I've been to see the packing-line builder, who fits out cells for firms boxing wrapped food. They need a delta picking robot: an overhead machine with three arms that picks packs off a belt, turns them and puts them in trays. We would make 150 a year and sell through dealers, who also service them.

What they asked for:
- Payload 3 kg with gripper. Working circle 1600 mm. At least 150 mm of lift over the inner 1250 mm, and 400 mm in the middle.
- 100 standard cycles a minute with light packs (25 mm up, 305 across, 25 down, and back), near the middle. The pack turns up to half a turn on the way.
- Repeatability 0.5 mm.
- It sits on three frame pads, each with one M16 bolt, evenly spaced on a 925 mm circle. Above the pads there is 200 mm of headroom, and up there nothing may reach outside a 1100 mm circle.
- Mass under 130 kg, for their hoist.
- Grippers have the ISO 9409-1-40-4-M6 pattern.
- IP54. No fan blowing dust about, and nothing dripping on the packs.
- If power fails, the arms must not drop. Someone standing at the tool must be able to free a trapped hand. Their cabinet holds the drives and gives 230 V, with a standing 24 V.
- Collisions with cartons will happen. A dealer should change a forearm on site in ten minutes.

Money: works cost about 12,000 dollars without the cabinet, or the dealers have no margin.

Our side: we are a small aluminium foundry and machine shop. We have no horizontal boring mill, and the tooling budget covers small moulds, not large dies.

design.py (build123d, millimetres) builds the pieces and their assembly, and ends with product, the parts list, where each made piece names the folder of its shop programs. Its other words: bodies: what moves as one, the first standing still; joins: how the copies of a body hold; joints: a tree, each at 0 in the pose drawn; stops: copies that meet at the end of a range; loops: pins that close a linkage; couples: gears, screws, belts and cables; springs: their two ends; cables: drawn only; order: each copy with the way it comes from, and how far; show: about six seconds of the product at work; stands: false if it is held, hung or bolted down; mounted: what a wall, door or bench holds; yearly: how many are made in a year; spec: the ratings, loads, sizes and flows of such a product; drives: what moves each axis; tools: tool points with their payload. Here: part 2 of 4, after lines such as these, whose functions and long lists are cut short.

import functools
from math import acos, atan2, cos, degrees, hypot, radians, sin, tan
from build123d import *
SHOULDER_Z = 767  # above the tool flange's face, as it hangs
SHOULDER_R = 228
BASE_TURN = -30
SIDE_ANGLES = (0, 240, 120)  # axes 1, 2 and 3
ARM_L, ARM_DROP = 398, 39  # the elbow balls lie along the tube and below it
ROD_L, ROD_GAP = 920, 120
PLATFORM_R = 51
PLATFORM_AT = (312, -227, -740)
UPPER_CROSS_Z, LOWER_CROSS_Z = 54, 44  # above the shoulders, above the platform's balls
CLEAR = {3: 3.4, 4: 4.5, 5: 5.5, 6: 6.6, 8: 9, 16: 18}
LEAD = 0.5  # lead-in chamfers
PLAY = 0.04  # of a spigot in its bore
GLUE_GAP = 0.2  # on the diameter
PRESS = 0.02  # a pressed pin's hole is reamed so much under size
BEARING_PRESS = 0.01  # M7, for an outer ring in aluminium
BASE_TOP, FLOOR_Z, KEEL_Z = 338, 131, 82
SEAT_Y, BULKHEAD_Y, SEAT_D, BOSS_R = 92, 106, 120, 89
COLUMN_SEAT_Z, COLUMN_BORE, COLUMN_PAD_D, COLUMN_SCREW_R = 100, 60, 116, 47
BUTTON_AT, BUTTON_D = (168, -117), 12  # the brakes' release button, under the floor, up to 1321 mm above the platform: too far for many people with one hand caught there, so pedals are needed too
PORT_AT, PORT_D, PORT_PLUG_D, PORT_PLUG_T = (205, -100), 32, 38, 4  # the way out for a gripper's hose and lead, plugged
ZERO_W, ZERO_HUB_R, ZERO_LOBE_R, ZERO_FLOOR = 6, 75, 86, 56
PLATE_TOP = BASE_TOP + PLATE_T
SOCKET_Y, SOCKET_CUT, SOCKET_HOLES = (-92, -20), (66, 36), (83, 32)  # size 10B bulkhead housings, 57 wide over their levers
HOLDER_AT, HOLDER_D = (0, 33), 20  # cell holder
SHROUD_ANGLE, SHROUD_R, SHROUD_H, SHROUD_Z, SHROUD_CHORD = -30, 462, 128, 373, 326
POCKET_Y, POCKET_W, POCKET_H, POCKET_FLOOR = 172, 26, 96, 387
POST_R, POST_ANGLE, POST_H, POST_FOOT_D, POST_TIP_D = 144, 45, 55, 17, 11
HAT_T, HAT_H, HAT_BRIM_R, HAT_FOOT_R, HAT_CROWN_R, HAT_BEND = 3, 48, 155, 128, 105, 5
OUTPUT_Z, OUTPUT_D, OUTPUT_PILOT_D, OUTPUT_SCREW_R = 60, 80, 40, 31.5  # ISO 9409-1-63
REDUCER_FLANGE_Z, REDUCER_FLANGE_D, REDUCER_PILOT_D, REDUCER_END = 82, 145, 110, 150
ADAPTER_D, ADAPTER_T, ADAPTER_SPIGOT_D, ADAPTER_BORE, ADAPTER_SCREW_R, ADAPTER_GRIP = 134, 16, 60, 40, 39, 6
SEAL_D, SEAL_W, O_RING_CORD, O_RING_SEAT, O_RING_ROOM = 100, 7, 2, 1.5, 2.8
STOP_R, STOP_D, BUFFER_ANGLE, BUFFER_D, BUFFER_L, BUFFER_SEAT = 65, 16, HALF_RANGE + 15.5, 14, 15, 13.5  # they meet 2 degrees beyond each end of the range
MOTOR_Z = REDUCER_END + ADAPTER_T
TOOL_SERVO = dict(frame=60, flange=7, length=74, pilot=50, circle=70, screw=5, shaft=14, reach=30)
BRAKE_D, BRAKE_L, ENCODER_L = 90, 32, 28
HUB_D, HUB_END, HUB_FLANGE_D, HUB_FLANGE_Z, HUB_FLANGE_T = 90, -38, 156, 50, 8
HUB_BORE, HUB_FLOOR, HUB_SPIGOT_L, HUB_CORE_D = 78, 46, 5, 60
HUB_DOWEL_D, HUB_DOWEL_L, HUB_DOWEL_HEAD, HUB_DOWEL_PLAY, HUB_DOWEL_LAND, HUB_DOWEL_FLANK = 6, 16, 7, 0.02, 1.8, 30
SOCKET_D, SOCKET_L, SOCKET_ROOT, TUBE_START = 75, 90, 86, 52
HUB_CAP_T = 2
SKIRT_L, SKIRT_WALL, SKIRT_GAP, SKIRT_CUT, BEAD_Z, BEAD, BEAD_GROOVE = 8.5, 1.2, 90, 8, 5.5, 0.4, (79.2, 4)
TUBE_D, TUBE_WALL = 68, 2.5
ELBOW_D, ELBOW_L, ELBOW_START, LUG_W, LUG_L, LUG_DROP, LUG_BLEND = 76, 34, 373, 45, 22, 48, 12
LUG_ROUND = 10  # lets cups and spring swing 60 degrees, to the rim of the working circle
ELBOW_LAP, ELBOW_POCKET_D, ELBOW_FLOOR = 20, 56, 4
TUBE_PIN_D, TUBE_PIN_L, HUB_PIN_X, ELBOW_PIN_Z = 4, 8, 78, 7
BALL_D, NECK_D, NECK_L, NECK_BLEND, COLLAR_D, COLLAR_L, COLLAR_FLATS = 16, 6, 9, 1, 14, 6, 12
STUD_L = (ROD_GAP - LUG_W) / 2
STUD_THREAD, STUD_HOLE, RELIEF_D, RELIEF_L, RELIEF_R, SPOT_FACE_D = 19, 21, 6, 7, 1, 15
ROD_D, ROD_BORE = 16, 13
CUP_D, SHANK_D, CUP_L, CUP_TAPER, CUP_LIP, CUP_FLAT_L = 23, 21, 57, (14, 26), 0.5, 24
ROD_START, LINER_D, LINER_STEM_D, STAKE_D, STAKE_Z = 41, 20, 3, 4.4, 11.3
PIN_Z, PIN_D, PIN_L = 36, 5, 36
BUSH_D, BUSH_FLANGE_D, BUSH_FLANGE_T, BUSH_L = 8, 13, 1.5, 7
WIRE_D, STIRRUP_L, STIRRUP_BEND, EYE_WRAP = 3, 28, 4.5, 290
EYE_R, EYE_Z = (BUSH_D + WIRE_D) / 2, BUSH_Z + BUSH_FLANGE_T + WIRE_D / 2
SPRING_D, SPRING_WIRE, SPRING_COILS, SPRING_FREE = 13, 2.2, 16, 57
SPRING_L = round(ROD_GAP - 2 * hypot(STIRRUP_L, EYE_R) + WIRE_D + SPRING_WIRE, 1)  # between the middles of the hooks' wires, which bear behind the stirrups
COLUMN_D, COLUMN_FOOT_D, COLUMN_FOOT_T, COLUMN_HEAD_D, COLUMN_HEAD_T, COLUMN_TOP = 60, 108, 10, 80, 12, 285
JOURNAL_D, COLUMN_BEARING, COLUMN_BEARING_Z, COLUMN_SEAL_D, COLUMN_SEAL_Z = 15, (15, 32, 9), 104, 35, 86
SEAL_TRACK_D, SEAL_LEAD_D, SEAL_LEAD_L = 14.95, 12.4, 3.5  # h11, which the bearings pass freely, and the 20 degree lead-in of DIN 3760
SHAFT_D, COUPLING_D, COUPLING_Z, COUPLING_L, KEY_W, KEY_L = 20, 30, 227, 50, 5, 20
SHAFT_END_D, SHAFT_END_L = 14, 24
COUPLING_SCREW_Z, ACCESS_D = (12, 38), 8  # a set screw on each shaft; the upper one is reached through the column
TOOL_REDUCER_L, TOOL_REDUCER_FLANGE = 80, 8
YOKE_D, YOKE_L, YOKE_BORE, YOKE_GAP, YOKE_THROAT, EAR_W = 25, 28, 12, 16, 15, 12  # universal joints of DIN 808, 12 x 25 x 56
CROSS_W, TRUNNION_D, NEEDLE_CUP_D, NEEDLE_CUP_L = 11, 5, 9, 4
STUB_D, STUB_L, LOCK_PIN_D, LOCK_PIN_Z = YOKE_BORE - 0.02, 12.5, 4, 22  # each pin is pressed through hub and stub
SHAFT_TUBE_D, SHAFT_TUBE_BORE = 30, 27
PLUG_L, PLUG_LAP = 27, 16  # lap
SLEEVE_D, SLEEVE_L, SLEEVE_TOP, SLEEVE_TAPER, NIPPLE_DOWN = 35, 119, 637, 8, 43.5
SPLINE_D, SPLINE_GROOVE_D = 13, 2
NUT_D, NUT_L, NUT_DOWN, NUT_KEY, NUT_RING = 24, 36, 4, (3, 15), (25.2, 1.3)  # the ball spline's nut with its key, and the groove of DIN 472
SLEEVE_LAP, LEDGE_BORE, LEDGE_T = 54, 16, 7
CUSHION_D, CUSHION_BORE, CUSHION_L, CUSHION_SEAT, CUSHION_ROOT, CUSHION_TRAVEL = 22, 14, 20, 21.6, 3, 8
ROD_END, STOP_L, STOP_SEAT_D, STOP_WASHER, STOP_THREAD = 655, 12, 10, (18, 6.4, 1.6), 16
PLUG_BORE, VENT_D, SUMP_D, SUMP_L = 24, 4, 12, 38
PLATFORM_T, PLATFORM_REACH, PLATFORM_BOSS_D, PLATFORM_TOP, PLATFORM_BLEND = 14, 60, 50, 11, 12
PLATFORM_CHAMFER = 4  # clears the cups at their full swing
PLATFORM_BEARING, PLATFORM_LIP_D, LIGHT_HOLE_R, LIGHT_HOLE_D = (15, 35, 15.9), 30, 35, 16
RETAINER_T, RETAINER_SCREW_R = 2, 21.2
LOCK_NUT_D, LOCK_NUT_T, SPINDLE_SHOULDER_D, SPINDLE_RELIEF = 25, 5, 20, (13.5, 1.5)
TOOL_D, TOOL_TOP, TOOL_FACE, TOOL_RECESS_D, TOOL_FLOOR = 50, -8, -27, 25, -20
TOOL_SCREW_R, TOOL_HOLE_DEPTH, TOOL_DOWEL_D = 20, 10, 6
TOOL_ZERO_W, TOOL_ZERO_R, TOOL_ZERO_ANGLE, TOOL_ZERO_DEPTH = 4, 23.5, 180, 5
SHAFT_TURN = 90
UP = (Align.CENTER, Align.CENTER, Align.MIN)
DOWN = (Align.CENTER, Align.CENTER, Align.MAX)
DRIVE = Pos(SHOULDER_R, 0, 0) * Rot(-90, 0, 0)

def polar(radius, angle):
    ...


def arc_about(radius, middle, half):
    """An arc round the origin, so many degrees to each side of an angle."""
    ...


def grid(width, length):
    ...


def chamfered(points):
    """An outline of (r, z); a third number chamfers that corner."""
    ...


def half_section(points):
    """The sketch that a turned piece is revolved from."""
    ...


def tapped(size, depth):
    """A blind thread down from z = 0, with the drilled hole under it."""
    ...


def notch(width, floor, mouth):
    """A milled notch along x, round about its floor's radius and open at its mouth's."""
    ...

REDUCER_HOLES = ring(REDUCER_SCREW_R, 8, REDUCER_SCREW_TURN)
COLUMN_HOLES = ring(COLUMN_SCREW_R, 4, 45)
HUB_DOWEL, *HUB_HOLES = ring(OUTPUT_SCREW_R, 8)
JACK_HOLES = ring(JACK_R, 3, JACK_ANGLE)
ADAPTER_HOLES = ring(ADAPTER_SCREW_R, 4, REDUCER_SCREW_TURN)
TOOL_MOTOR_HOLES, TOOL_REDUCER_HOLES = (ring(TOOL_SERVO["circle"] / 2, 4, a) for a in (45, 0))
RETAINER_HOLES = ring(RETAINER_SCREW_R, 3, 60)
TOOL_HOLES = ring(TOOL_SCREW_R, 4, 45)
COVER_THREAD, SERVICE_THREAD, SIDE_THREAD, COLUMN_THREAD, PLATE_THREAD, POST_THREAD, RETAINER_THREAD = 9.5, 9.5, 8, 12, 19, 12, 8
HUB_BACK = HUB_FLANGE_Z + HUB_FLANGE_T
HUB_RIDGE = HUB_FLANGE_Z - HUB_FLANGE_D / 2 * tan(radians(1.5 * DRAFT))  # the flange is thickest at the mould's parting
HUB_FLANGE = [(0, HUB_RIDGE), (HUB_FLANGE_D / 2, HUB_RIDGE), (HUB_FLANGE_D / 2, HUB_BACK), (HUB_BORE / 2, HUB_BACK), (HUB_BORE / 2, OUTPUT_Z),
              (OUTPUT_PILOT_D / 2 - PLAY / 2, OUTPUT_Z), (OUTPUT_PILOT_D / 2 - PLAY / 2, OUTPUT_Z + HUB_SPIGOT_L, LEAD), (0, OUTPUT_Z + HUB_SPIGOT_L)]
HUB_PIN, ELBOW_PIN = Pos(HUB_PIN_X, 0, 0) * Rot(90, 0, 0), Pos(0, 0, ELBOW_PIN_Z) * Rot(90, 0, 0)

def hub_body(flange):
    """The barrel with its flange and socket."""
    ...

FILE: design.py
def make_arm_hub():
    with BuildPart() as hub:
        add(hub_body(HUB_FLANGE))
        revolve(half_section([(0, HUB_END), (HUB_BORE / 2 + LEAD, HUB_END), (HUB_BORE / 2, HUB_END + LEAD), (HUB_BORE / 2, HUB_FLOOR), (0, HUB_FLOOR)]), Axis.Z, mode=Mode.SUBTRACT)
        with Locations(Pos(SOCKET_L, 0, 0) * Rot(0, 90, 0)):
            Cylinder((TUBE_D + GLUE_GAP) / 2, SOCKET_L - TUBE_START, align=DOWN, mode=Mode.SUBTRACT)
            Cylinder(HUB_CORE_D / 2, SOCKET_L, align=DOWN, mode=Mode.SUBTRACT)
        # the groove for the cap's bead, and the stop
        with Locations((0, 0, HUB_END + BEAD_Z)):
            Cylinder(BEAD_GROOVE[0] / 2, BEAD_GROOVE[1], align=UP, mode=Mode.SUBTRACT)
        with Locations((STOP_R, 0, HUB_BACK)):
            Cylinder(STOP_D / 2, OUTPUT_Z + HUB_SPIGOT_L - HUB_BACK, align=UP)
        # seven screws and a dowel on the circle of ISO 9409-1-63; three jacking screws
        with Locations((0, 0, OUTPUT_Z)):
            for places, diameter in ((HUB_HOLES, CLEAR[6]), ([HUB_DOWEL], HUB_DOWEL_D - PRESS), (JACK_HOLES, 8)):
                with Locations(*places):
                    Hole(diameter / 2, OUTPUT_Z - HUB_FLOOR)
        # the zero notch, and the hole for the tube's pin
        extrude(Pos(0, 0, HUB_RIDGE) * Rot(0, 0, 180) * notch(ZERO_W, ZERO_HUB_R, ZERO_LOBE_R), amount=HUB_BACK - HUB_RIDGE, mode=Mode.SUBTRACT)
        with Locations(HUB_PIN):
            Cylinder((TUBE_PIN_D - PRESS) / 2, SOCKET_D, align=UP, mode=Mode.SUBTRACT)
    return hub.part


SKIRT_R = HUB_BORE / 2
HUB_CAP = [(0, -HUB_CAP_T), (HUB_D / 2, -HUB_CAP_T, LEAD), (HUB_D / 2, 0, LEAD), (SKIRT_R, 0), (SKIRT_R, BEAD_Z), (SKIRT_R + BEAD, BEAD_Z + BEAD), (SKIRT_R + BEAD, SKIRT_L - 4 * BEAD), (SKIRT_R - BEAD, SKIRT_L),
           (SKIRT_R - SKIRT_WALL, SKIRT_L), (SKIRT_R - SKIRT_WALL, 0), (0, 0)]
SKIRT_GAPS = [arc_about(SKIRT_R, a, SKIRT_GAP / 2) for a in SIDE_ANGLES]


def make_hub_cap():
    """Three beaded tabs snap into the hub with 60 N; 120 N under its rim lifts it out over the beads' 45 degree backs."""
    with BuildPart() as cap:
        revolve(half_section(HUB_CAP), Axis.Z)
        with BuildSketch():
            for gap in SKIRT_GAPS:
                SlotArc(gap, SKIRT_CUT)
        extrude(amount=SKIRT_L, mode=Mode.SUBTRACT)
    return cap.part


def elbow_outline():
    with BuildSketch() as outline:
        Circle(ELBOW_D / 2)
        with Locations((0, LUG_DROP / 2)):
            Rectangle(LUG_W, LUG_DROP)
        fillet(outline.vertices().filter_by_position(Axis.Y, 1, LUG_DROP - 1), LUG_BLEND)
        fillet(outline.vertices().group_by(Axis.Y)[-1], 1)
    return outline.sketch


ELBOW_STUDS = [Pos(s * LUG_W / 2, ARM_DROP, ARM_L - ELBOW_START) * Rot(0, s * 90, 0) for s in (1, -1)]


def make_elbow_cap():
    """z runs along the tube from the cap's mouth; the lug hangs toward y."""
    with BuildPart() as cap:
        extrude(Pos(0, 0, ELBOW_L - LUG_L) * elbow_outline(), amount=LUG_L)
        chamfer(cap.faces().sort_by(Axis.Z)[-1].edges(), LEAD)
        with BuildSketch(Plane.YZ):
            with Locations((LUG_DROP - LUG_ROUND, ELBOW_L - LUG_ROUND)):
                Rectangle(2 * LUG_ROUND, 2 * LUG_ROUND, align=Align.MIN)
                Circle(LUG_ROUND, mode=Mode.SUBTRACT)
        extrude(amount=LUG_W, both=True, mode=Mode.SUBTRACT)
        Cylinder(ELBOW_D / 2, ELBOW_L - LUG_L, align=UP)
        bore = (TUBE_D + GLUE_GAP) / 2
        revolve(half_section([(0, 0), (bore + LEAD, 0), (bore, LEAD), (bore, ELBOW_LAP), (ELBOW_POCKET_D / 2, ELBOW_LAP), (ELBOW_POCKET_D / 2, ELBOW_L - ELBOW_FLOOR), (0, ELBOW_L - ELBOW_FLOOR)]), Axis.Z, mode=Mode.SUBTRACT)
        with Locations(*ELBOW_STUDS):
            Cylinder(SPOT_FACE_D / 2, COLLAR_L, align=UP, mode=Mode.SUBTRACT)
            add(tapped(8, STUD_HOLE), mode=Mode.SUBTRACT)
        with Locations(ELBOW_PIN):
            Cylinder((TUBE_PIN_D - PRESS) / 2, ELBOW_D, align=UP, mode=Mode.SUBTRACT)
    return cap.part


# ---------------------------------------------------------------- ball joints

STUD = [(0, -STUD_THREAD), (4, -STUD_THREAD, 0.8), (4, 0), (COLLAR_D / 2, 0), (COLLAR_D / 2, COLLAR_L), (NECK_D / 2, STUD_L - NECK_L), (NECK_D / 2, STUD_L), (0, STUD_L)]


def make_ball_stud():
    """Tightened to 16 N m, so that its collar stays seated; a round-cornered waist keeps the rod's bending out of the thread."""
    with BuildPart() as stud:
        with BuildSketch(Plane.XZ):
            Polygon(*chamfered(STUD), align=None)
            with Locations((RELIEF_D / 2 + RELIEF_R, -RELIEF_L / 2)):
                SlotOverall(RELIEF_L, 2 * RELIEF_R, rotation=90, mode=Mode.SUBTRACT)
        revolve(axis=Axis.Z)
        with Locations((0, 0, STUD_L)):
            Sphere(BALL_D / 2)
        fillet(stud.edges(Select.NEW).filter_by(GeomType.CIRCLE).sort_by(Axis.Z)[0], NECK_BLEND)
        with PolarLocations(COLLAR_FLATS / 2, 2):
            Box(COLLAR_D, COLLAR_D, STUD_L / 2, align=(Align.MIN, Align.CENTER, Align.MIN), mode=Mode.SUBTRACT)
    return stud.part


CUP = [(0, 0), (CUP_D / 2, 0), (CUP_D / 2, CUP_TAPER[0]), (SHANK_D / 2, CUP_TAPER[1]), (SHANK_D / 2, CUP_L, LEAD), ((ROD_D + GLUE_GAP) / 2, CUP_L, LEAD), ((ROD_D + GLUE_GAP) / 2, ROD_START), (0, ROD_START)]
STAKE_SINK, STAKE_ROOT = STAKE_D + CUP_D - 2 * STAKE_Z, STAKE_Z - (STAKE_D - LINER_STEM_D) / 2


def make_rod_cup():
    """The ball's centre is the origin; the rod runs along z, and the cup opens toward x. A rod's two cups are bonded on in a jig, which sets their distance and turns them alike."""
    with BuildPart() as cup:
        with BuildSketch(Plane.XZ):
            Polygon(*chamfered(CUP), align=None)
            Circle(CUP_D / 2)
            split(bisect_by=Plane.YZ)
        revolve(axis=Axis.Z)
        with BuildSketch(Plane.XZ) as flat:
            with Locations((CUP_LIP, CUP_FLAT_L + LINER_D / 2)):
                Rectangle(CUP_D, 2 * CUP_D, align=(Align.MIN, Align.MAX))
            fillet(flat.vertices().group_by(Axis.Y)[-1].sort_by(Axis.X)[0], LINER_D / 2)
        extrude(amount=CUP_D, both=True, mode=Mode.SUBTRACT)
        Sphere(LINER_D / 2, rotation=(0, 90, 0), mode=Mode.SUBTRACT)
        with Locations(Rot(0, 90, 0)):
            Cylinder(LINER_D / 2, CUP_LIP, align=UP, mode=Mode.SUBTRACT)
            Hole(LINER_STEM_D / 2)
        with Locations(Pos(-CUP_D / 2, 0, 0) * Rot(0, -90, 0)):
            CounterSinkHole(LINER_STEM_D / 2, STAKE_SINK / 2, CUP_D / 2, 90)
        with Locations(Pos(0, 0, PIN_Z) * Rot(90, 0, 0)):
            Hole((PIN_D - PRESS) / 2)
    return cup.part


def liner(stem):
    """A full hemisphere with a straight lip, and a stem of this outline on its back."""
    seat, back = BALL_D / 2 + 0.02, LINER_D / 2
    with BuildPart() as shell:
        with BuildSketch(Plane.XZ):
            Circle(back)
            Polygon((0, 0), (LINER_STEM_D / 2, 0), *stem, align=None)
            Circle(seat, mode=Mode.SUBTRACT)
            Rectangle(CUP_D, CUP_D, align=Align.MIN, mode=Mode.INTERSECT)
            with Locations((seat, 0)):
                Rectangle(back - seat, CUP_LIP, align=(Align.MIN, Align.MAX))
        revolve(axis=Axis.Z)
    return shell.part


def make_cup_liner():
    """It reaches past the ball's equator, so a force along the rod can't wedge it off. Its stem is staked hot in the cup's back; a punch there drives a worn liner out"""
    return liner([(LINER_STEM_D / 2, STAKE_ROOT), (STAKE_D / 2, STAKE_Z), (0, STAKE_Z)])


BUSH = [(PIN_D / 2 + 0.1, 0), (BUSH_FLANGE_D / 2, 0), (BUSH_FLANGE_D / 2, BUSH_FLANGE_T), (BUSH_D / 2 + 0.04, BUSH_FLANGE_T), (BUSH_D / 2 + 0.04, BUSH_L, LEAD), (PIN_D / 2 + 0.1, BUSH_L)]


def make_stirrup_roller():
    """The stirrup's open eye springs on to it; its flange, between eye and cup, keeps it captive."""
    with BuildPart() as roller:
        revolve(half_section(BUSH), Axis.Z)
    return roller.part


def make_stirrup():
    """A wire with an eye at each end, round the z axis; the spring hooks over its middle."""
    with BuildPart() as stirrup:
        with BuildLine() as path:
            corners = [(x, EYE_R, z) for x, z in ((0, -EYE_Z), (STIRRUP_L, -EYE_Z), (STIRRUP_L, EYE_Z), (0, EYE_Z))]
            FilletPolyline(*corners, radius=STIRRUP_BEND)
            for z in (-EYE_Z, EYE_Z):
                ThreePointArc(*((*polar(EYE_R, 90 + EYE_WRAP * k / 2), z) for k in range(3)))
        with BuildSketch(Plane(path.wire() @ 0, z_dir=path.wire() % 0)):
            Circle(WIRE_D / 2)
        sweep(path=path.wire())
    return stirrup.part


def make_spring():
    """Pulls a pair of cups on to their balls with 112 N, and 55 N at full swing; a rod's own weight at 10 g asks 8 N, and a crash knocks it off"""
    with BuildPart() as spring:
        Cylinder(SPRING_D / 2, SPRING_L, align=UP)
        Hole(SPRING_D / 2 - SPRING_WIRE)
    return spring.part


# ---------------------------------------------------------------- axis 4

COLUMN_SHOULDER = COLUMN_BEARING_Z + 2 * COLUMN_BEARING[2]
COLUMN_SEAT_R, COLUMN_SPIGOT_R, COLUMN_HEAD_Z = (COLUMN_BEARING[1] - BEARING_PRESS) / 2, (COLUMN_BORE - PLAY) / 2, COLUMN_TOP - COLUMN_HEAD_T
COLUMN_STEP_Z, COLUMN_TAPER_L = COLUMN_SHOULDER + 13, 25
COLUMN_RING = (33.7, 1.3)  # groove of DIN 472
COLUMN_SEAL_SEAT = COLUMN_SEAL_Z + SEAL_W
COLUMN = [(COLUMN_SEAL_D / 2, KEEL_Z, 1), (COLUMN_SPIGOT_R, KEEL_Z, 1), (COLUMN_SPIGOT_R, COLUMN_SEAT_Z), (COLUMN_FOOT_D / 2, COLUMN_SEAT_Z, LEAD), (COLUMN_FOOT_D / 2, COLUMN_SEAT_Z + COLUMN_FOOT_T, LEAD),
          (COLUMN_D / 2, COLUMN_SEAT_Z + COLUMN_FOOT_T), (COLUMN_D / 2, COLUMN_HEAD_Z - COLUMN_TAPER_L), (COLUMN_HEAD_D / 2, COLUMN_HEAD_Z), (COLUMN_HEAD_D / 2, COLUMN_TOP, LEAD),
          (TOOL_SERVO["pilot"] / 2, COLUMN_TOP, LEAD), (TOOL_SERVO["pilot"] / 2, COLUMN_STEP_Z), (COLUMN_SEAT_R - 2, COLUMN_STEP_Z), (COLUMN_SEAT_R - 2, COLUMN_SHOULDER), (COLUMN_SEAT_R, COLUMN_SHOULDER),
          (COLUMN_SEAT_R, COLUMN_SEAL_SEAT, LEAD), (COLUMN_SEAL_D / 2, COLUMN_SEAL_SEAT)]
COLUMN_HEAD_THREAD = 12
ACCESS = Rot(0, 0, SHAFT_TURN - BASE_TURN) * Pos(0, 0, COUPLING_Z + COUPLING_SCREW_Z[1]) * Rot(0, -90, 0)


def make_column():
    """Stands in the keel; it holds the drive shaft's bearings below and the reducer on top"""
    with BuildPart() as column:
        revolve(half_section(COLUMN), Axis.Z)
        with Locations((0, 0, COLUMN_BEARING_Z)):
            Cylinder(COLUMN_RING[0] / 2, COLUMN_RING[1], align=DOWN, mode=Mode.SUBTRACT)
        with Locations(*((x, y, COLUMN_SEAT_Z + COLUMN_FOOT_T) for x, y in COLUMN_HOLES)):
            Hole(CLEAR[6] / 2, COLUMN_FOOT_T)
        with Locations(*((x, y, COLUMN_TOP) for x, y in TOOL_REDUCER_HOLES)):
            add(tapped(5, COLUMN_HEAD_THREAD), mode=Mode.SUBTRACT)
        with Locations(ACCESS):
            Cylinder(ACCESS_D / 2, COLUMN_HEAD_D, align=UP, mode=Mode.SUBTRACT)
    return column.part


def pin_hole(z):
    """The hole for a yoke's lock pin, along y; hub and stub are reamed alike."""
    with BuildPart() as hole:
        with Locations((0, 0, z)):
            Cylinder((LOCK_PIN_D - PRESS) / 2, 2 * YOKE_D, rotation=(90, 0, 0))
    return hole.part


SHAFT_FOOT, SHAFT_TOP = UPPER_CROSS_Z + YOKE_L, COUPLING_Z + SHAFT_END_L
JOURNAL_R = JOURNAL_D / 2 + 0.003  # k5
SHAFT_RING = (14.3, 1.1)  # groove of DIN 471
DRIVE_SHAFT = [(0, SHAFT_FOOT - STUB_L), (STUB_D / 2, SHAFT_FOOT - STUB_L, LEAD), (STUB_D / 2, SHAFT_FOOT), (SEAL_LEAD_D / 2, SHAFT_FOOT), (SEAL_TRACK_D / 2, SHAFT_FOOT + SEAL_LEAD_L),
               (SEAL_TRACK_D / 2, COLUMN_BEARING_Z), (JOURNAL_R, COLUMN_BEARING_Z + LEAD), (JOURNAL_R, COLUMN_SHOULDER), (SHAFT_D / 2, COLUMN_SHOULDER, 0.3), (SHAFT_D / 2, COUPLING_Z, LEAD),
               (SHAFT_END_D / 2 - 0.01, COUPLING_Z), (SHAFT_END_D / 2 - 0.01, SHAFT_TOP, LEAD), (0, SHAFT_TOP)]
KEY_Z, KEY_FLOOR, KEY_SEAT_W = COUPLING_Z + SHAFT_END_L / 2, SHAFT_END_D / 2 - 3, KEY_W - 0.03  # DIN 6885, P9


def make_drive_shaft():
    """Takes axis 4 from the reducer down to the upper yoke"""
    with BuildPart() as shaft:
        revolve(half_section(DRIVE_SHAFT), Axis.Z)
        groove = [(SHAFT_RING[0] / 2, COLUMN_BEARING_Z), (SHAFT_D, COLUMN_BEARING_Z), (SHAFT_D, COLUMN_BEARING_Z - SHAFT_RING[1]), (SHAFT_RING[0] / 2, COLUMN_BEARING_Z - SHAFT_RING[1])]
        revolve(half_section(groove), Axis.Z, mode=Mode.SUBTRACT)
        add(pin_hole(UPPER_CROSS_Z + LOCK_PIN_Z), mode=Mode.SUBTRACT)
        with BuildSketch(Plane.YZ.offset(KEY_FLOOR)):
            with Locations((0, KEY_Z)):
                SlotOverall(KEY_L, KEY_SEAT_W, rotation=90)
        extrude(amount=KEY_W, mode=Mode.SUBTRACT)
    return shaft.part


COUPLING = [(SHAFT_END_D / 2, 0, LEAD), (COUPLING_D / 2, 0, LEAD), (COUPLING_D / 2, COUPLING_L, LEAD), (SHAFT_END_D / 2, COUPLING_L, LEAD)]
KEYWAY_TO = SHAFT_END_D / 2 + 2.3  # DIN 6885


def make_coupling():
    """A keyed sleeve, set fast on each of its two shafts by a screw"""
    with BuildPart() as sleeve:
        revolve(half_section(COUPLING), Axis.Z)
        Box(KEYWAY_TO, KEY_W, COUPLING_L, align=(Align.MIN, Align.CENTER, Align.MIN), mode=Mode.SUBTRACT)
        with Locations(*(Pos(0, 0, z) * Rot(0, -90, 0) for z in COUPLING_SCREW_Z)):
            Cylinder(5 / 2, COUPLING_D, align=UP, mode=Mode.SUBTRACT)
    return sleeve.part


STOP_RIM_R, STOP_RECESS_R = SHAFT_TUBE_BORE / 2 - 0.1, STOP_WASHER[0] / 2 + 0.25
STOP_SEAT_L = STOP_L - STOP_WASHER[2]
ROD_STOP = [(STOP_SEAT_D / 2, 0, LEAD), (STOP_RIM_R, 0, 1), (STOP_RIM_R, STOP_L, 1), (STOP_RECESS_R, STOP_L), (STOP_RECESS_R, STOP_SEAT_L), (STOP_SEAT_D / 2, STOP_SEAT_L)]


def make_rod_stop():
    """Guides the spline's end in the tube, and meets a cushion at each end of the stroke; a steel washer backs it"""
    with BuildPart() as stop:
        revolve(half_section(ROD_STOP), Axis.Z)
    return stop.part


def make_cushion():
    """A length of polyurethane tube. The 1.9 kN of all three drives squeeze it by 6 of its 8 mm"""
    with BuildPart() as cushion:
        Cylinder(CUSHION_D / 2, CUSHION_L, align=UP)
        Hole(CUSHION_BORE / 2)
    return cushion.part


NUT_Z, NIPPLE_Z = SLEEVE_L - NUT_DOWN - NUT_L, SLEEVE_L - NIPPLE_DOWN
LEDGE_Z, NUT_SEAT_R, LAP_R = NUT_Z - LEDGE_T, (NUT_D + PLAY) / 2, (SHAFT_TUBE_D + GLUE_GAP) / 2
SLEEVE = [(LAP_R, 0, 0.3), (LAP_R + 0.8, 0), (SLEEVE_D / 2, SLEEVE_TAPER), (SLEEVE_D / 2, SLEEVE_L, 1), (NUT_SEAT_R, SLEEVE_L, LEAD), (NUT_SEAT_R, NUT_Z), (LEDGE_BORE / 2, NUT_Z), (LEDGE_BORE / 2, LEDGE_Z),
          (CUSHION_SEAT / 2, LEDGE_Z), (CUSHION_SEAT / 2, LEDGE_Z - CUSHION_ROOT, LEAD), (SHAFT_TUBE_BORE / 2, LEDGE_Z - CUSHION_ROOT), (SHAFT_TUBE_BORE / 2, SLEEVE_LAP, LEAD), (LAP_R, SLEEVE_LAP)]
NUT_KEYWAY_TO = NUT_D / 2 + NUT_KEY[0] / 2 + 0.1


def make_sleeve():
    """Holds the spline's nut on a ledge, keyed and under a circlip; the nipple greases the shaft below the nut."""
    with BuildPart() as sleeve:
        revolve(half_section(SLEEVE), Axis.Z)
        with Locations((0, 0, NUT_Z + NUT_L)):
            Cylinder(NUT_RING[0] / 2, NUT_RING[1], align=UP, mode=Mode.SUBTRACT)
        Box(NUT_KEYWAY_TO, NUT_KEY[0], SLEEVE_L, align=(Align.MIN, Align.CENTER, Align.MIN), mode=Mode.SUBTRACT)
        with Locations(Pos(0, 0, NIPPLE_Z) * Rot(0, -90, 0)):
            Cylinder(5 / 2, SLEEVE_D, align=UP, mode=Mode.SUBTRACT)
    return sleeve.part


PLUG_R, PLUG_TOP = (SHAFT_TUBE_BORE - GLUE_GAP) / 2, PLUG_L + PLUG_LAP
PLUG_FLOOR = PLUG_TOP + CUSHION_TRAVEL - CUSHION_L
PLUG = [(0, -STUB_L), (STUB_D / 2, -STUB_L, LEAD), (STUB_D / 2, 0), (SHAFT_TUBE_D / 2, 0, 1), (SHAFT_TUBE_D / 2, PLUG_L), (PLUG_R, PLUG_L), (PLUG_R, PLUG_TOP, 0.3), (PLUG_BORE / 2, PLUG_TOP),
        (PLUG_BORE / 2, PLUG_FLOOR + CUSHION_ROOT), (CUSHION_SEAT / 2, PLUG_FLOOR + CUSHION_ROOT, LEAD), (CUSHION_SEAT / 2, PLUG_FLOOR), (SUMP_D / 2, PLUG_FLOOR), (SUMP_D / 2, PLUG_TOP - SUMP_L), (0, PLUG_TOP - SUMP_L)]
VENT_Z = PLUG_L - 1.5 * VENT_D


def make_end_plug():
    with BuildPart() as plug:
        revolve(half_section(PLUG), Axis.Z)
        # the tube's vent, over a sump for spent grease
        with Locations(Pos(0, 0, VENT_Z) * Rot(0, 90, 0)):
            Cylinder(VENT_D / 2, SHAFT_TUBE_D, align=UP, mode=Mode.SUBTRACT)
        add(pin_hole(LOCK_PIN_Z - YOKE_L), mode=Mode.SUBTRACT)
    return plug.part


# ---------------------------------------------------------------- platform

PLATFORM_BORE, PLATFORM_SEAT = PLATFORM_BEARING[1] - BEARING_PRESS, PLATFORM_TOP - PLATFORM_BEARING[2]
PLATFORM_STUDS = [Rot(0, 0, a) * Pos(PLATFORM_R, s * LUG_W / 2, 0) * Rot(-s * 90, 0, 0) for a in SIDE_ANGLES for s in (-1, 1)]


def platform_outline():
    with BuildSketch() as outline:
        with PolarLocations(PLATFORM_REACH / 2, 3):
            Rectangle(PLATFORM_REACH, LUG_W)
        fillet(outline.vertices().sort_by_distance((0, 0, 0))[:3], PLATFORM_BLEND)
        fillet(outline.vertices().sort_by_distance((0, 0, 0))[-6:], 1.5)
    return outline.sketch

def make_platform():
    with BuildPart() as platform:
        extrude(platform_outline(), amount=PLATFORM_T / 2, both=True)
        Cylinder(PLATFORM_BOSS_D / 2, PLATFORM_TOP, align=UP)
        with Locations(*(Rot(0, 0, a) * Pos(PLATFORM_REACH, 0, PLATFORM_T / 2) * Rot(0, 45, 0) for a in SIDE_ANGLES)):
            Box(PLATFORM_T, 2 * LUG_W, hypot(PLATFORM_CHAMFER, PLATFORM_CHAMFER), mode=Mode.SUBTRACT)
        seat = PLATFORM_BORE / 2
        revolve(half_section([(0, PLATFORM_TOP), (seat + LEAD, PLATFORM_TOP), (seat, PLATFORM_TOP - LEAD), (seat, PLATFORM_SEAT), (0, PLATFORM_SEAT)]), Axis.Z, mode=Mode.SUBTRACT)
        Hole(PLATFORM_LIP_D / 2)
        with PolarLocations(LIGHT_HOLE_R, 3):
            Hole(LIGHT_HOLE_D / 2)
        with Locations(*((x, y, PLATFORM_TOP) for x, y in RETAINER_HOLES)):
            add(tapped(3, RETAINER_THREAD), mode=Mode.SUBTRACT)
        with Locations(*PLATFORM_STUDS):
            add(tapped(8, STUD_HOLE), mode=Mode.SUBTRACT)
        extrude(Pos(0, 0, -PLATFORM_T / 2) * Rot(0, 0, TOOL_ZERO_ANGLE) * notch(TOOL_ZERO_W, TOOL_ZERO_R, PLATFORM_REACH), amount=TOOL_ZERO_DEPTH, mode=Mode.SUBTRACT)
    return platform.part


def make_bearing_retainer():
    with BuildPart() as retainer:
        Cylinder(PLATFORM_BOSS_D / 2, RETAINER_T, align=UP)
        Hole(PLATFORM_LIP_D / 2)
        with Locations(*RETAINER_HOLES):
            Hole(CLEAR[3] / 2)
    return retainer.part


SPINDLE_TOP, RELIEF_TOP = LOWER_CROSS_Z - YOKE_L, PLATFORM_TOP - LEAD
RELIEF_LOW, CREST_R = RELIEF_TOP - SPINDLE_RELIEF[1], JOURNAL_D / 2 - 0.02  # the bearing passes freely over the 6g thread
SPINDLE_ZERO_ANGLE = TOOL_ZERO_ANGLE + BASE_TURN - SHAFT_TURN
SPINDLE = [(0, TOOL_FLOOR), (TOOL_RECESS_D / 2 + 0.005, TOOL_FLOOR), (TOOL_RECESS_D / 2 + 0.005, TOOL_FACE, LEAD), (TOOL_D / 2 - 0.01, TOOL_FACE, 1), (TOOL_D / 2 - 0.01, TOOL_TOP, LEAD), (SPINDLE_SHOULDER_D / 2, TOOL_TOP),
           (SPINDLE_SHOULDER_D / 2, PLATFORM_SEAT), (JOURNAL_R, PLATFORM_SEAT), (JOURNAL_R, RELIEF_LOW - LEAD), (CREST_R, RELIEF_LOW), (SPINDLE_RELIEF[0] / 2, RELIEF_LOW), (SPINDLE_RELIEF[0] / 2, RELIEF_TOP),
           (CREST_R, RELIEF_TOP), (CREST_R, SPINDLE_TOP, 0.7), (STUB_D / 2, SPINDLE_TOP), (STUB_D / 2, SPINDLE_TOP + STUB_L, LEAD), (0, SPINDLE_TOP + STUB_L)]


def make_tool_spindle():
    """A lock nut clamps its bearing, a double row whose contact lines spread 21 mm: 30 N m of tilt put 1.4 kN on a row."""
    with BuildPart() as spindle:
        revolve(half_section(SPINDLE), Axis.Z)
        add(pin_hole(LOWER_CROSS_Z - LOCK_PIN_Z), mode=Mode.SUBTRACT)
        extrude(Pos(0, 0, TOOL_FACE) * Rot(0, 0, SPINDLE_ZERO_ANGLE) * notch(TOOL_ZERO_W, TOOL_ZERO_R, TOOL_D), amount=TOOL_TOP - TOOL_FACE, mode=Mode.SUBTRACT)
        # the four threads and the dowel hole of ISO 9409-1-40-4-M6
        with Locations(Pos(0, 0, TOOL_FACE) * Rot(180, 0, 0)):
            with Locations(*TOOL_HOLES):
                add(tapped(6, TOOL_HOLE_DEPTH), mode=Mode.SUBTRACT)
            with Locations((TOOL_SCREW_R, 0)):
                Cylinder(TOOL_DOWEL_D / 2, TOOL_HOLE_DEPTH, align=DOWN, mode=Mode.SUBTRACT)
    return spindle.part


# ---------------------------------------------------------------- bought parts

KEY_SIZE = {3: 2.5, 4: 3, 5: 4, 6: 5, 8: 6}
CAP_HEAD = {3: 5.5, 4: 7, 5: 8.5, 6: 10, 8: 13}


def hexagon(flats):
    """Its flats face y."""
    with BuildSketch() as outline:
        RegularPolygon(flats / 2, 6, major_radius=False)
    return outline.sketch


def cap_screw(size, length):
    """ISO 4762"""
    with BuildPart() as screw:
        revolve(half_section([(0, -length), (size / 2, -length, size / 10), (size / 2, 0), (CAP_HEAD[size] / 2, 0), (CAP_HEAD[size] / 2, size, size / 12), (0, size)]), Axis.Z)
        extrude(Pos(0, 0, size) * hexagon(KEY_SIZE[size]), amount=-0.55 * size, mode=Mode.SUBTRACT)
    return screw.part


def button_screw(size, length):
    """ISO 7380"""
    r, high = {4: 3.8, 5: 4.75, 6: 5.25}[size], 0.55 * size
    with BuildPart() as screw:
        with BuildSketch(Plane.XZ):
            with BuildLine():
                Polyline((0.4 * r, high), (0, high), (0, -length), (0.4 * size, -length), (size / 2, size / 10 - length), (size / 2, 0), (r, 0), (r, 0.15 * high))
                RadiusArc((r, 0.15 * high), (0.4 * r, high), -1.2 * r)
            make_face()
        revolve(axis=Axis.Z)
        extrude(Pos(0, 0, high) * hexagon(KEY_SIZE[size - 1]), amount=-0.7 * high, mode=Mode.SUBTRACT)
    return screw.part


def set_screw(size, length):
    """ISO 4026"""
    with BuildPart() as screw:
        revolve(half_section([(0, -length), (size / 2, -length, size / 12), (size / 2, 0), (0, 0)]), Axis.Z)
        extrude(hexagon(size / 2), amount=-0.4 * size, mode=Mode.SUBTRACT)
    return screw.part


def dowel(diameter, length):
    """ISO 2338"""
    with BuildPart() as pin:
        revolve(half_section([(0, 0), (diameter / 2, 0, diameter / 10), (diameter / 2, length, diameter / 10), (0, length)]), Axis.Z)
    return pin.part


def diamond_pin():
    """A round shank, and a head that bears on two lands, which face y."""
    r, head_r, shank = HUB_DOWEL_D / 2, (HUB_DOWEL_D - HUB_DOWEL_PLAY) / 2, HUB_DOWEL_L - HUB_DOWEL_HEAD
    slope = tan(radians(HUB_DOWEL_FLANK))
    tip = (head_r ** 2 - (HUB_DOWEL_LAND / 2) ** 2) ** 0.5 + HUB_DOWEL_LAND / 2 / slope
    with BuildPart() as pin:
        revolve(half_section([(0, 0), (r, 0, LEAD), (r, shank), (head_r, shank), (head_r, HUB_DOWEL_L, LEAD), (0, HUB_DOWEL_L)]), Axis.Z)
        with BuildSketch(Plane.XY.offset(shank)):
            Circle(HUB_DOWEL_D)
            Polygon((tip * slope, 0), (0, tip), (-tip * slope, 0), (0, -tip), align=None, mode=Mode.SUBTRACT)
        extrude(amount=HUB_DOWEL_HEAD, mode=Mode.SUBTRACT)
    return pin.part


def tube(outside, bore, length, start=0):
    with BuildPart() as sleeve:
        with Locations((0, 0, start)):
            Cylinder(outside / 2, length, align=UP)
        Hole(bore / 2)
    return sleeve.part


def bearing_rings(bore, outside, width):
    """Inner ring, and outer ring with the balls and seals."""
    race = bore + 0.32 * (outside - bore)
    return tube(race, bore, width), tube(outside, race + 0.5, width)


def lip_seal(bore, outside, width):
    """DIN 3760, its back on z = 0"""
    r, rim = bore / 2, outside / 2
    with BuildPart() as seal:
        revolve(half_section([(r + 1, 0), (rim, 0, 0.4), (rim, width), (rim - 1.5, width), (rim - 1.5, 1.5), (r + 2.5, 1.5), (r + 2.5, width - 1), (r + 0.8, width - 1), (r, width - 2), (r + 1, width - 4)]), Axis.Z)
    return seal.part


def circlip(outside, bore, thickness, gap):
    with BuildPart() as clip:
        add(tube(outside, bore, thickness))
        Box(outside, gap, thickness, align=(Align.MIN, Align.CENTER, Align.MIN), mode=Mode.SUBTRACT)
    return clip.part


def shaft_key(width, length):
    """DIN 6885 A, lying along z on x = 0"""
    with BuildPart() as key:
        with BuildSketch(Plane.YZ):
            SlotOverall(length, width, rotation=90)
        extrude(amount=width)
    return key.part


def eye_bolt():
    """DIN 580 M20"""
    with BuildPart() as bolt:
        revolve(half_section([(0, -30), (10, -30, 2), (10, 0), (20, 0), (20, 4), (13, 14), (0, 14)]), Axis.Z)
        with Locations((0, 0, 35)):
            Torus(28, 8, rotation=(0, 90, 0))
    return bolt.part


def o_ring(bore, cord):
    with BuildPart() as seal:
        Torus((bore + cord) / 2, cord / 2)
    return seal.part


def grease_nipple():
    with BuildPart() as nipple:
        revolve(half_section([(0.5, -4), (2.5, -4, 0.4), (2.5, 0), (3, 0), (3, 2), (1.8, 2), (1.8, 3.5), (2.5, 4), (2.5, 6, 1), (0.5, 6)]), Axis.Z)
    return nipple.part


def arm_tube():
    """Supplied cut to length, with its two pin holes in line."""
    with BuildPart() as arm:
        add(tube(TUBE_D, TUBE_D - 2 * TUBE_WALL, TUBE_L))
        with Locations(*(Pos(0, 0, x - TUBE_START) * Rot(90, 0, 0) for x in (HUB_PIN_X, ELBOW_START + ELBOW_PIN_Z))):
            Cylinder(TUBE_PIN_D / 2, TUBE_D, align=UP, mode=Mode.SUBTRACT)
    return arm.part


def yoke():
    """Half of a universal joint. The cross's centre is the origin, and its needle cups lie along y."""
    with BuildPart() as half:
        revolve(half_section([(YOKE_BORE / 2, -EAR_W / 2), (YOKE_D / 2, -EAR_W / 2), (YOKE_D / 2, YOKE_L, LEAD), (YOKE_BORE / 2, YOKE_L, 0.1)]), Axis.Z)
        with BuildSketch(Plane.XZ) as ears:
            Polygon((-EAR_W / 2, 0), (EAR_W / 2, 0), (EAR_W / 2, YOKE_THROAT), (YOKE_D, YOKE_THROAT), (YOKE_D, YOKE_L), (-YOKE_D, YOKE_L), (-YOKE_D, YOKE_THROAT), (-EAR_W / 2, YOKE_THROAT), align=None)
            fillet(ears.vertices().filter_by(lambda v: abs(v.X) < EAR_W and v.Y > 1), EAR_W / 3)
            Circle(EAR_W / 2)
            Circle(NEEDLE_CUP_D / 2, mode=Mode.SUBTRACT)
        extrude(amount=YOKE_D, both=True, mode=Mode.INTERSECT)
        Box(2 * YOKE_D, YOKE_GAP, 2 * YOKE_THROAT, mode=Mode.SUBTRACT)
        add(pin_hole(LOCK_PIN_Z), mode=Mode.SUBTRACT)
    return half.part


TRUNNION_END = YOKE_GAP / 2 + NEEDLE_CUP_L - 0.8


def cross_block():
    with BuildPart() as cross:
        Box(CROSS_W, CROSS_W, NEEDLE_CUP_D)
        chamfer(cross.edges(), 1)
        with Locations(Rot(90, 0, 0), Rot(0, 90, 0)):
            Cylinder(TRUNNION_D / 2, 2 * TRUNNION_END)
    return cross.part


def needle_cup():
    r, top = TRUNNION_D / 2 + 0.002, YOKE_GAP / 2 + NEEDLE_CUP_L
    with BuildPart() as cup:
        revolve(half_section([(r, CROSS_W / 2 + 0.5), (NEEDLE_CUP_D / 2 - 0.5, CROSS_W / 2 + 0.5), (NEEDLE_CUP_D / 2, YOKE_GAP / 2), (NEEDLE_CUP_D / 2, top, 0.4), (0, top), (0, TRUNNION_END + 0.002), (r, TRUNNION_END + 0.002)]), Axis.Z)
    return cup.part


def spline_section(play=0):
    """Round, with four ball grooves; with a play, the room for it in the nut."""
    with BuildSketch() as section:
        Circle(SPLINE_D / 2 + play)
        with PolarLocations(SPLINE_D / 2, 4, 45):
            Circle(SPLINE_GROOVE_D / 2 - play, mode=Mode.SUBTRACT)
    return section.sketch


def spline_shaft():
    """Hardened and ground; its maker turns the stub and the stop's seat on it."""
    shoulder, end = ROD_END - STOP_L, ROD_END - STOP_WASHER[2]
    with BuildPart() as shaft:
        extrude(Pos(0, 0, YOKE_L) * spline_section(), amount=shoulder - YOKE_L)
        revolve(half_section([(0, YOKE_L - STUB_L), (STUB_D / 2, YOKE_L - STUB_L, LEAD), (STUB_D / 2, YOKE_L), (0, YOKE_L)]), Axis.Z)
        revolve(half_section([(0, shoulder), (STOP_SEAT_D / 2 - 0.02, shoulder), (STOP_SEAT_D / 2 - 0.02, end, LEAD), (0, end)]), Axis.Z)
        add(pin_hole(LOCK_PIN_Z), mode=Mode.SUBTRACT)
        with Locations((0, 0, end)):
            add(tapped(6, STOP_THREAD), mode=Mode.SUBTRACT)
    return shaft.part


NUT_KEY_AT = Pos(NUT_D / 2 - NUT_KEY[0] / 2, 0, NUT_L / 2)


def spline_nut():
    with BuildPart() as nut:
        revolve(half_section([(0, 0), (NUT_D / 2, 0, LEAD), (NUT_D / 2, NUT_L, 0.3), (0, NUT_L)]), Axis.Z)
        extrude(spline_section(0.002), amount=NUT_L, mode=Mode.SUBTRACT)
        add(NUT_KEY_AT * shaft_key(*NUT_KEY), mode=Mode.SUBTRACT)
    return nut.part


def lock_nut():
    """DIN 981 KM2"""
    with BuildPart() as nut:
        revolve(half_section([(JOURNAL_D / 2, 0), (LOCK_NUT_D / 2 - 2, 0), (LOCK_NUT_D / 2, 1.2), (LOCK_NUT_D / 2, LOCK_NUT_T, 0.3), (JOURNAL_D / 2, LOCK_NUT_T)]), Axis.Z)
        with PolarLocations(LOCK_NUT_D / 2, 4):
            Box(4, 4, LOCK_NUT_T, align=UP, mode=Mode.SUBTRACT)
    return nut.part


PORT_PLUG_L = 10


def port_plug():
    with BuildPart() as plug:
        revolve(half_section([(0, -PORT_PLUG_L), (PORT_D / 2, -PORT_PLUG_L, 1), (PORT_D / 2, 0), (PORT_PLUG_D / 2, 0), (PORT_PLUG_D / 2, PORT_PLUG_T, 1), (0, PORT_PLUG_T)]), Axis.Z)
        extrude(Pos(0, 0, PORT_PLUG_T) * hexagon(10), amount=-6, mode=Mode.SUBTRACT)
    return plug.part


PLUG_D, PLUG_NOSE, PLUG_BODY, RECEPTACLE, RECEPTACLE_L = 12, 10, 22, 18, 20  # the motors' keyed plugs
POWER_X, BRAKE_X, POWER_Z = -20, 20, 56


def receptacle(x, frame, z):
    """A socket beside a motor, open toward its flange."""
    with BuildPart() as socket:
        with Locations((x, -(frame + RECEPTACLE) / 2, z)):
            Box(RECEPTACLE, RECEPTACLE, RECEPTACLE_L, align=UP)
            Cylinder(PLUG_D / 2, PLUG_NOSE, align=UP, mode=Mode.SUBTRACT)
            Box(PLUG_D / 2 + 1.5, 2, PLUG_NOSE, align=(Align.MIN, Align.CENTER, Align.MIN), mode=Mode.SUBTRACT)
    return socket.part


def motor_plug():
    with BuildPart() as plug:
        revolve(half_section([(0, -PLUG_BODY), (5.5, -PLUG_BODY), (8, -PLUG_BODY + 8), (8, 0), (PLUG_D / 2, 0), (PLUG_D / 2, PLUG_NOSE - 1, LEAD), (0, PLUG_NOSE - 1)]), Axis.Z)
        Box(PLUG_D / 2 + 1.3, 1.8, PLUG_NOSE - 2, align=(Align.MIN, Align.CENTER, Align.MIN))
    return plug.part


def servo_stator(frame, flange, length, pilot, circle, screw, shaft, reach):
    """The case with its windings and end shields; the flange face is z = 0."""
    with BuildPart() as case:
        with BuildSketch() as square:
            Rectangle(frame, frame)
            chamfer(square.vertices(), frame / 20)
        extrude(amount=length)
        Cylinder(pilot / 2 - PLAY / 2, 3, align=DOWN)
        with PolarLocations(circle / 2, 4, 45):
            Hole(CLEAR[screw] / 2)
            with Locations((screw, 0, flange)):
                with Locations(Rot(0, 0, 45)):
                    Box(3.2 * screw, 3.2 * screw, length, align=UP, mode=Mode.SUBTRACT)
        Hole(shaft / 2 + 0.05)
        with Locations((0, 0, flange + 6)):
            Cylinder(frame / 4 + 0.5, length - flange - 16, align=UP, mode=Mode.SUBTRACT)
        add(receptacle(POWER_X, frame, POWER_Z))
    return case.part


def keyed_shaft(diameter, start, end):
    """A shaft end with its DIN 6885 key toward x."""
    width = 6 if diameter > 17 else 5
    with BuildPart() as shaft:
        with Locations((0, 0, start)):
            Cylinder(diameter / 2, end - start, align=UP)
        with Locations((diameter / 2 + 2 - width, 0, start + 2 + KEY_L / 2)):
            add(shaft_key(width, KEY_L))
    return shaft.part


INPUT_RACE = (6, 9)  # the section of an input bearing


def input_seat(hub, start):
    """The bore round a reducer's input bearing, from the motor's side down."""
    r, top = hub / 2 + 0.05, start + INPUT_RACE[1] + 0.1
    return [(r, top), (r + INPUT_RACE[0], top), (r + INPUT_RACE[0], start - 0.1)]


def keyed_hub(outside, bore, start, end, sun):
    """A reducer's input: the hub for the motor's shaft with its bearing, and under it the sun gear."""
    with BuildPart() as hub:
        with Locations((0, 0, start)):
            Cylinder(outside / 2, end - start, align=UP)
            Cylinder(outside / 2 + INPUT_RACE[0], INPUT_RACE[1], align=UP)
            Cylinder(sun[0] / 2, sun[1], align=DOWN)
        with Locations((0, 0, start + 2)):
            Cylinder(bore / 2, end - start, align=UP, mode=Mode.SUBTRACT)
            Box(bore / 2 + 2.3, 6 if bore > 17 else 5, end - start, align=(Align.MIN, Align.CENTER, Align.MIN), mode=Mode.SUBTRACT)
    return hub.part


def servo_rotor(tail, frame, flange, length, shaft, reach, **_):
    with BuildPart() as rotor:
        add(keyed_shaft(shaft, -reach, length + tail))
        with Locations((0, 0, flange + 6.1)):
            Cylinder(frame / 4, length - flange - 16.2, align=UP)
    return rotor.part


def servo_brake(frame, length, shaft, **_):
    with BuildPart() as brake:
        add(tube(BRAKE_D, shaft + 0.1, BRAKE_L, length))
        add(receptacle(BRAKE_X, frame, length))
        with Locations((BRAKE_X, -frame / 2, length)):
            Box(RECEPTACLE, frame / 4, RECEPTACLE_L, align=(Align.CENTER, Align.MIN, Align.MIN))
    return brake.part


def servo_encoder(start, frame, shaft, **_):
    with BuildPart() as encoder:
        revolve(half_section([(shaft / 2 + 0.05, start), (0.35 * frame, start), (0.35 * frame, start + ENCODER_L, 3), (0, start + ENCODER_L), (0, start + 13), (shaft / 2 + 0.05, start + 13)]), Axis.Z)
        add(receptacle(0, frame, start - 12))
        with Locations((0, -frame / 2, start)):
            Box(RECEPTACLE, 0.2 * frame, RECEPTACLE_L - 12, align=(Align.CENTER, Align.MIN, Align.MIN))
    return encoder.part


OUTPUT_BEARING, OUTPUT_BEARING_Z, OUTPUT_END, SUN = (80, 100, 10), (84, 100), 114, (14, 21)  # a preloaded pair of 71816
INPUT_D, INPUT_Z, OUTPUT_THREAD, ADAPTER_THREAD = 32, 122, 14, 13


def reducer_housing():
    """Flange 145 with eight holes on 135, and the ring gear."""
    front, seat = REDUCER_FLANGE_Z - 4, OUTPUT_BEARING[1] / 2
    with BuildPart() as housing:
        revolve(half_section([
            (OUTPUT_D / 2 + 0.05, front), ((REDUCER_PILOT_D - PLAY) / 2, front, LEAD), ((REDUCER_PILOT_D - PLAY) / 2, REDUCER_FLANGE_Z), (REDUCER_FLANGE_D / 2, REDUCER_FLANGE_Z), (REDUCER_FLANGE_D / 2, SEAT_Y),
            ((SEAT_D - PLAY) / 2, SEAT_Y), ((SEAT_D - PLAY) / 2, BULKHEAD_Y), (SEAT_D / 2 - 2, BULKHEAD_Y + 4), (SEAT_D / 2 - 2, REDUCER_END, 1), (ADAPTER_SPIGOT_D / 2, REDUCER_END), (ADAPTER_SPIGOT_D / 2, REDUCER_END - 4),
            (INPUT_D / 2 + 0.05, REDUCER_END - 4), *input_seat(INPUT_D, INPUT_Z), (SUN[0] / 2 + 1, INPUT_Z - 0.1), (SUN[0] / 2 + 1, OUTPUT_END + 0.1), (OUTPUT_D / 2 + 1, OUTPUT_END + 0.1),
            (OUTPUT_D / 2 + 1, OUTPUT_BEARING_Z[1] + OUTPUT_BEARING[2]), (seat, OUTPUT_BEARING_Z[1] + OUTPUT_BEARING[2]), (seat, OUTPUT_BEARING_Z[0]), (OUTPUT_D / 2 + 0.05, OUTPUT_BEARING_Z[0])]), Axis.Z)
        with Locations(*REDUCER_HOLES):
            Hole(CLEAR[5] / 2)
        with Locations(*((x, y, REDUCER_END) for x, y in ADAPTER_HOLES)):
            Hole(6 / 2, ADAPTER_THREAD)
    return housing.part


def reducer_output():
    """The planet carrier with its ISO 9409-1-63 flange."""
    low, high = OUTPUT_BEARING_Z[0] + OUTPUT_BEARING[2] + 0.05, OUTPUT_BEARING_Z[1] - 0.05
    with BuildPart() as output:
        revolve(half_section([
            (0, OUTPUT_Z + 6), (OUTPUT_PILOT_D / 2, OUTPUT_Z + 6), (OUTPUT_PILOT_D / 2, OUTPUT_Z, LEAD), (OUTPUT_D / 2 - 0.02, OUTPUT_Z, 0.8), (OUTPUT_D / 2 - 0.02, low), (OUTPUT_D / 2 + 3, low), (OUTPUT_D / 2 + 3, high),
            (OUTPUT_D / 2 - 0.02, high), (OUTPUT_D / 2 - 0.02, OUTPUT_END), (SUN[0] / 2 + 0.5, OUTPUT_END), (SUN[0] / 2 + 0.5, INPUT_Z - SUN[1] - 1), (0, INPUT_Z - SUN[1] - 1)]), Axis.Z)
        with Locations(*((x, y, OUTPUT_Z) for x, y in HUB_HOLES)):
            Cylinder(6 / 2, OUTPUT_THREAD, align=UP, mode=Mode.SUBTRACT)
        with Locations((*HUB_DOWEL, OUTPUT_Z)):
            Cylinder(HUB_DOWEL_D / 2, 8, align=UP, mode=Mode.SUBTRACT)
    return output.part


TOOL_INPUT_D, TOOL_INPUT_Z, TOOL_CARRIER = 24, 47, (44, 14, 38)  # the carrier's diameter, and from where to where it lies


def tool_reducer_case():
    """Its two square flanges are turned against each other; the output face is z = 0."""
    frame, pilot = TOOL_SERVO["frame"], TOOL_SERVO["pilot"]
    with BuildPart() as case:
        with BuildSketch():
            Rectangle(frame + 2, frame + 2, rotation=45)
            Circle(COLUMN_HEAD_D / 2, mode=Mode.INTERSECT)
        extrude(amount=TOOL_REDUCER_FLANGE)
        Cylinder(frame / 2 - 1, TOOL_REDUCER_L, align=UP)
        Cylinder((pilot - PLAY) / 2, 3, align=DOWN)
        with BuildSketch(Plane.XY.offset(TOOL_REDUCER_L)):
            RectangleRounded(frame, frame, 4)
        extrude(amount=-15)
        revolve(half_section([
            (0, -3), (SHAFT_END_D / 2 + 0.05, -3), (SHAFT_END_D / 2 + 0.05, TOOL_CARRIER[1] - 0.1), (TOOL_CARRIER[0] / 2 + 0.5, TOOL_CARRIER[1] - 0.1), (TOOL_CARRIER[0] / 2 + 0.5, TOOL_CARRIER[2] + 0.1), (5, TOOL_CARRIER[2] + 0.1),
            (5, TOOL_INPUT_Z - 0.1), *input_seat(TOOL_INPUT_D, TOOL_INPUT_Z)[::-1], (TOOL_INPUT_D / 2 + 0.05, TOOL_REDUCER_L - 4), (pilot / 2, TOOL_REDUCER_L - 4), (pilot / 2, TOOL_REDUCER_L), (0, TOOL_REDUCER_L)]), Axis.Z, mode=Mode.SUBTRACT)
        with Locations(*((x, y, TOOL_REDUCER_FLANGE) for x, y in TOOL_REDUCER_HOLES)):
            Hole(CLEAR[5] / 2, TOOL_REDUCER_FLANGE)
        with Locations(*((x, y, TOOL_REDUCER_L) for x, y in TOOL_MOTOR_HOLES)):
            Hole(5 / 2, 12)
    return case.part


def tool_reducer_output():
    with BuildPart() as output:
        add(keyed_shaft(SHAFT_END_D - 0.02, SHAFT_TOP + 2 - COLUMN_TOP, TOOL_CARRIER[1]))
        with Locations((0, 0, TOOL_CARRIER[1])):
            Cylinder(TOOL_CARRIER[0] / 2, TOOL_CARRIER[2] - TOOL_CARRIER[1], align=UP)
        with Locations((0, 0, TOOL_CARRIER[2])):
            Hole(4.5, 13)
    return output.part


SOCKET_FLANGE, SOCKET_BODY, SOCKET_INSERT = (93, 43, 4), (72, 43, 29), (64, 34, 15)
LEVER_W, LEVER_T, LEVER_H, LEVER_REACH, LEVER_PEG = 57, 2.5, 14, 56, (20, 18)


def panel_socket(columns, rows):
    """A size 10B bulkhead housing with its keyed insert, and the two levers that lock the hood on."""
    with BuildPart() as socket:
        for width, length, high in (SOCKET_FLANGE, SOCKET_BODY):
            with BuildSketch():
                RectangleRounded(width, length, 4)
            extrude(amount=high)
        Box(*SOCKET_INSERT, align=DOWN)
        with Locations((0, 0, SOCKET_BODY[2])):
            Box(*SOCKET_INSERT, align=DOWN, mode=Mode.SUBTRACT)
            with Locations((0, 0, -SOCKET_INSERT[2])):
                with GridLocations(SOCKET_INSERT[0] / (columns + 1), SOCKET_INSERT[1] / (rows + 1), columns, rows):
                    Cylinder(3.75 / rows, 10, align=UP)
        with GridLocations(*SOCKET_HOLES, 2, 2):
            Hole(CLEAR[4] / 2)
        peg_x, peg_z = LEVER_PEG
        with BuildSketch(Plane.XY.offset(peg_z - LEVER_H / 2)):
            RectangleRounded(2 * LEVER_REACH, LEVER_W, 2 * LEVER_T)
            RectangleRounded(2 * (LEVER_REACH - LEVER_T), LEVER_W - 2 * LEVER_T, LEVER_T, mode=Mode.SUBTRACT)
            Rectangle(2 * peg_x - LEVER_H, 2 * LEVER_W, mode=Mode.SUBTRACT)
        extrude(amount=LEVER_H)
        with Locations(*(Pos(x, y, peg_z) * Rot(90, 0, 0) for x, y in grid(2 * peg_x, (LEVER_W + SOCKET_BODY[1]) / 2 - LEVER_T))):
            Cylinder(LEVER_T, (LEVER_W - SOCKET_BODY[1]) / 2)
    return socket.part


BUTTON_L = 24


def push_button():
    with BuildPart() as button:
        revolve(half_section([(0, -BUTTON_L), (4, -BUTTON_L), (4, -14), (BUTTON_D / 2, -14), (BUTTON_D / 2, 0), (7.5, 0), (7.5, 2, 0.8), (4.5, 2), (4.5, 4, LEAD), (0, 4)]), Axis.Z)
    return button.part


def thin_nut(size, flats, high):
    """ISO 4035"""
    with BuildPart() as nut:
        extrude(hexagon(flats), amount=high)
        Hole(size / 2)
    return nut.part


HOLDER_L, HOLDER_THREAD, HOLDER_BEZEL, HOLDER_CAP_L, CELL_D, CELL_L = 58, 20, 4, 7, 14.3, 50.3
CELL_Z = HOLDER_BEZEL - HOLDER_CAP_L - CELL_L


def cell_holder():
    with BuildPart() as holder:
        revolve(half_section([(0, -HOLDER_L), (HOLDER_D / 2 - 1, -HOLDER_L, 1), (HOLDER_D / 2 - 1, -HOLDER_THREAD), (HOLDER_D / 2, -HOLDER_THREAD, LEAD), (HOLDER_D / 2, 0), (12, 0), (12, HOLDER_BEZEL, LEAD),
                              (8, HOLDER_BEZEL), (8, -HOLDER_CAP_L), (7.5, -HOLDER_CAP_L), (7.5, CELL_Z), (0, CELL_Z)]), Axis.Z)
    return holder.part


def holder_cap():
    with BuildPart() as cap:
        revolve(half_section([(0, -HOLDER_CAP_L), (8, -HOLDER_CAP_L, LEAD), (8, 0), (11, 0), (11, 8, 1), (0, 8)]), Axis.Z)
    return cap.part


def cell():
    """AA"""
    with BuildPart() as can:
        revolve(half_section([(0, 0), (CELL_D / 2, 0, 0.4), (CELL_D / 2, CELL_L - 1.2, 0.4), (2.55, CELL_L - 1.2), (2.55, CELL_L), (0, CELL_L)]), Axis.Z)
    return can.part


LUG_T, LUG_REACH, WASHER_T = 1, 24, 0.5


def earth_lug():
    with BuildPart() as lug:
        Cylinder(6, LUG_T, align=UP)
        Box(LUG_REACH - 8, 6, LUG_T, align=(Align.MAX, Align.CENTER, Align.MIN))
        with Locations((8 - LUG_REACH, 0, 0)):
            Box(8, 6, 5, align=(Align.MAX, Align.CENTER, Align.MIN))
        Hole(CLEAR[6] / 2)
    return lug.part


# ---------------------------------------------------------------- the pose

def arm_angle(side, platform):
    """The tube's angle, up from level, that puts the platform at this place."""
    at = Vector(platform).rotate(Axis.Z, -BASE_TURN - side)
    out = at.X + PLATFORM_R - SHOULDER_R
    span, arm = hypot(out, at.Z), hypot(ARM_L, ARM_DROP)
    return degrees(atan2(at.Z, out) + acos((arm ** 2 + span ** 2 + at.Y ** 2 - ROD_L ** 2) / (2 * arm * span)) + atan2(ARM_DROP, ARM_L))


def frame(origin, x, z):
    return Location(Plane(origin, x_dir=x, z_dir=z))


def way(place, axis=(0, 0, 1)):
    """Where an axis of a place points."""
    return (place * Pos(axis)).position - place.position


def spot(place, *at):
    return (place * Pos(*at)).position


FLIP = Rot(180, 0, 0)
BASE = Pos(0, 0, SHOULDER_Z) * Rot(0, 0, BASE_TURN)
SIDES = [BASE * Rot(0, 0, a) for a in SIDE_ANGLES]
ANGLES = [arm_angle(a, PLATFORM_AT) for a in SIDE_ANGLES]
DRIVES = [side * DRIVE for side in SIDES]
MOTORS = [drive * Pos(0, 0, MOTOR_Z) for drive in DRIVES]
HUBS = [drive * Rot(0, 0, -angle) for drive, angle in zip(DRIVES, ANGLES)]
ELBOWS = [hub * Pos(ELBOW_START, 0, 0) * Rot(0, 90, 0) for hub in HUBS]
SHROUDS = [side * Rot(0, 0, SHROUD_ANGLE) for side in SIDES]
BRACKETS = [shroud * Pos(0, s * POCKET_Y, PLATE_TOP) for shroud in SHROUDS for s in (-1, 1)]
HAT_Z = PLATE_TOP + POST_H + HAT_H
PLATFORM = Pos(PLATFORM_AT) * BASE
STUDS = [elbow * stud for elbow in ELBOWS for stud in ELBOW_STUDS] + [PLATFORM * stud for stud in PLATFORM_STUDS]
BALLS = [spot(stud, 0, 0, STUD_L) for stud in STUDS]  # six at the elbows, then the six that they reach on the platform
CUPS, STIRRUPS = [], []
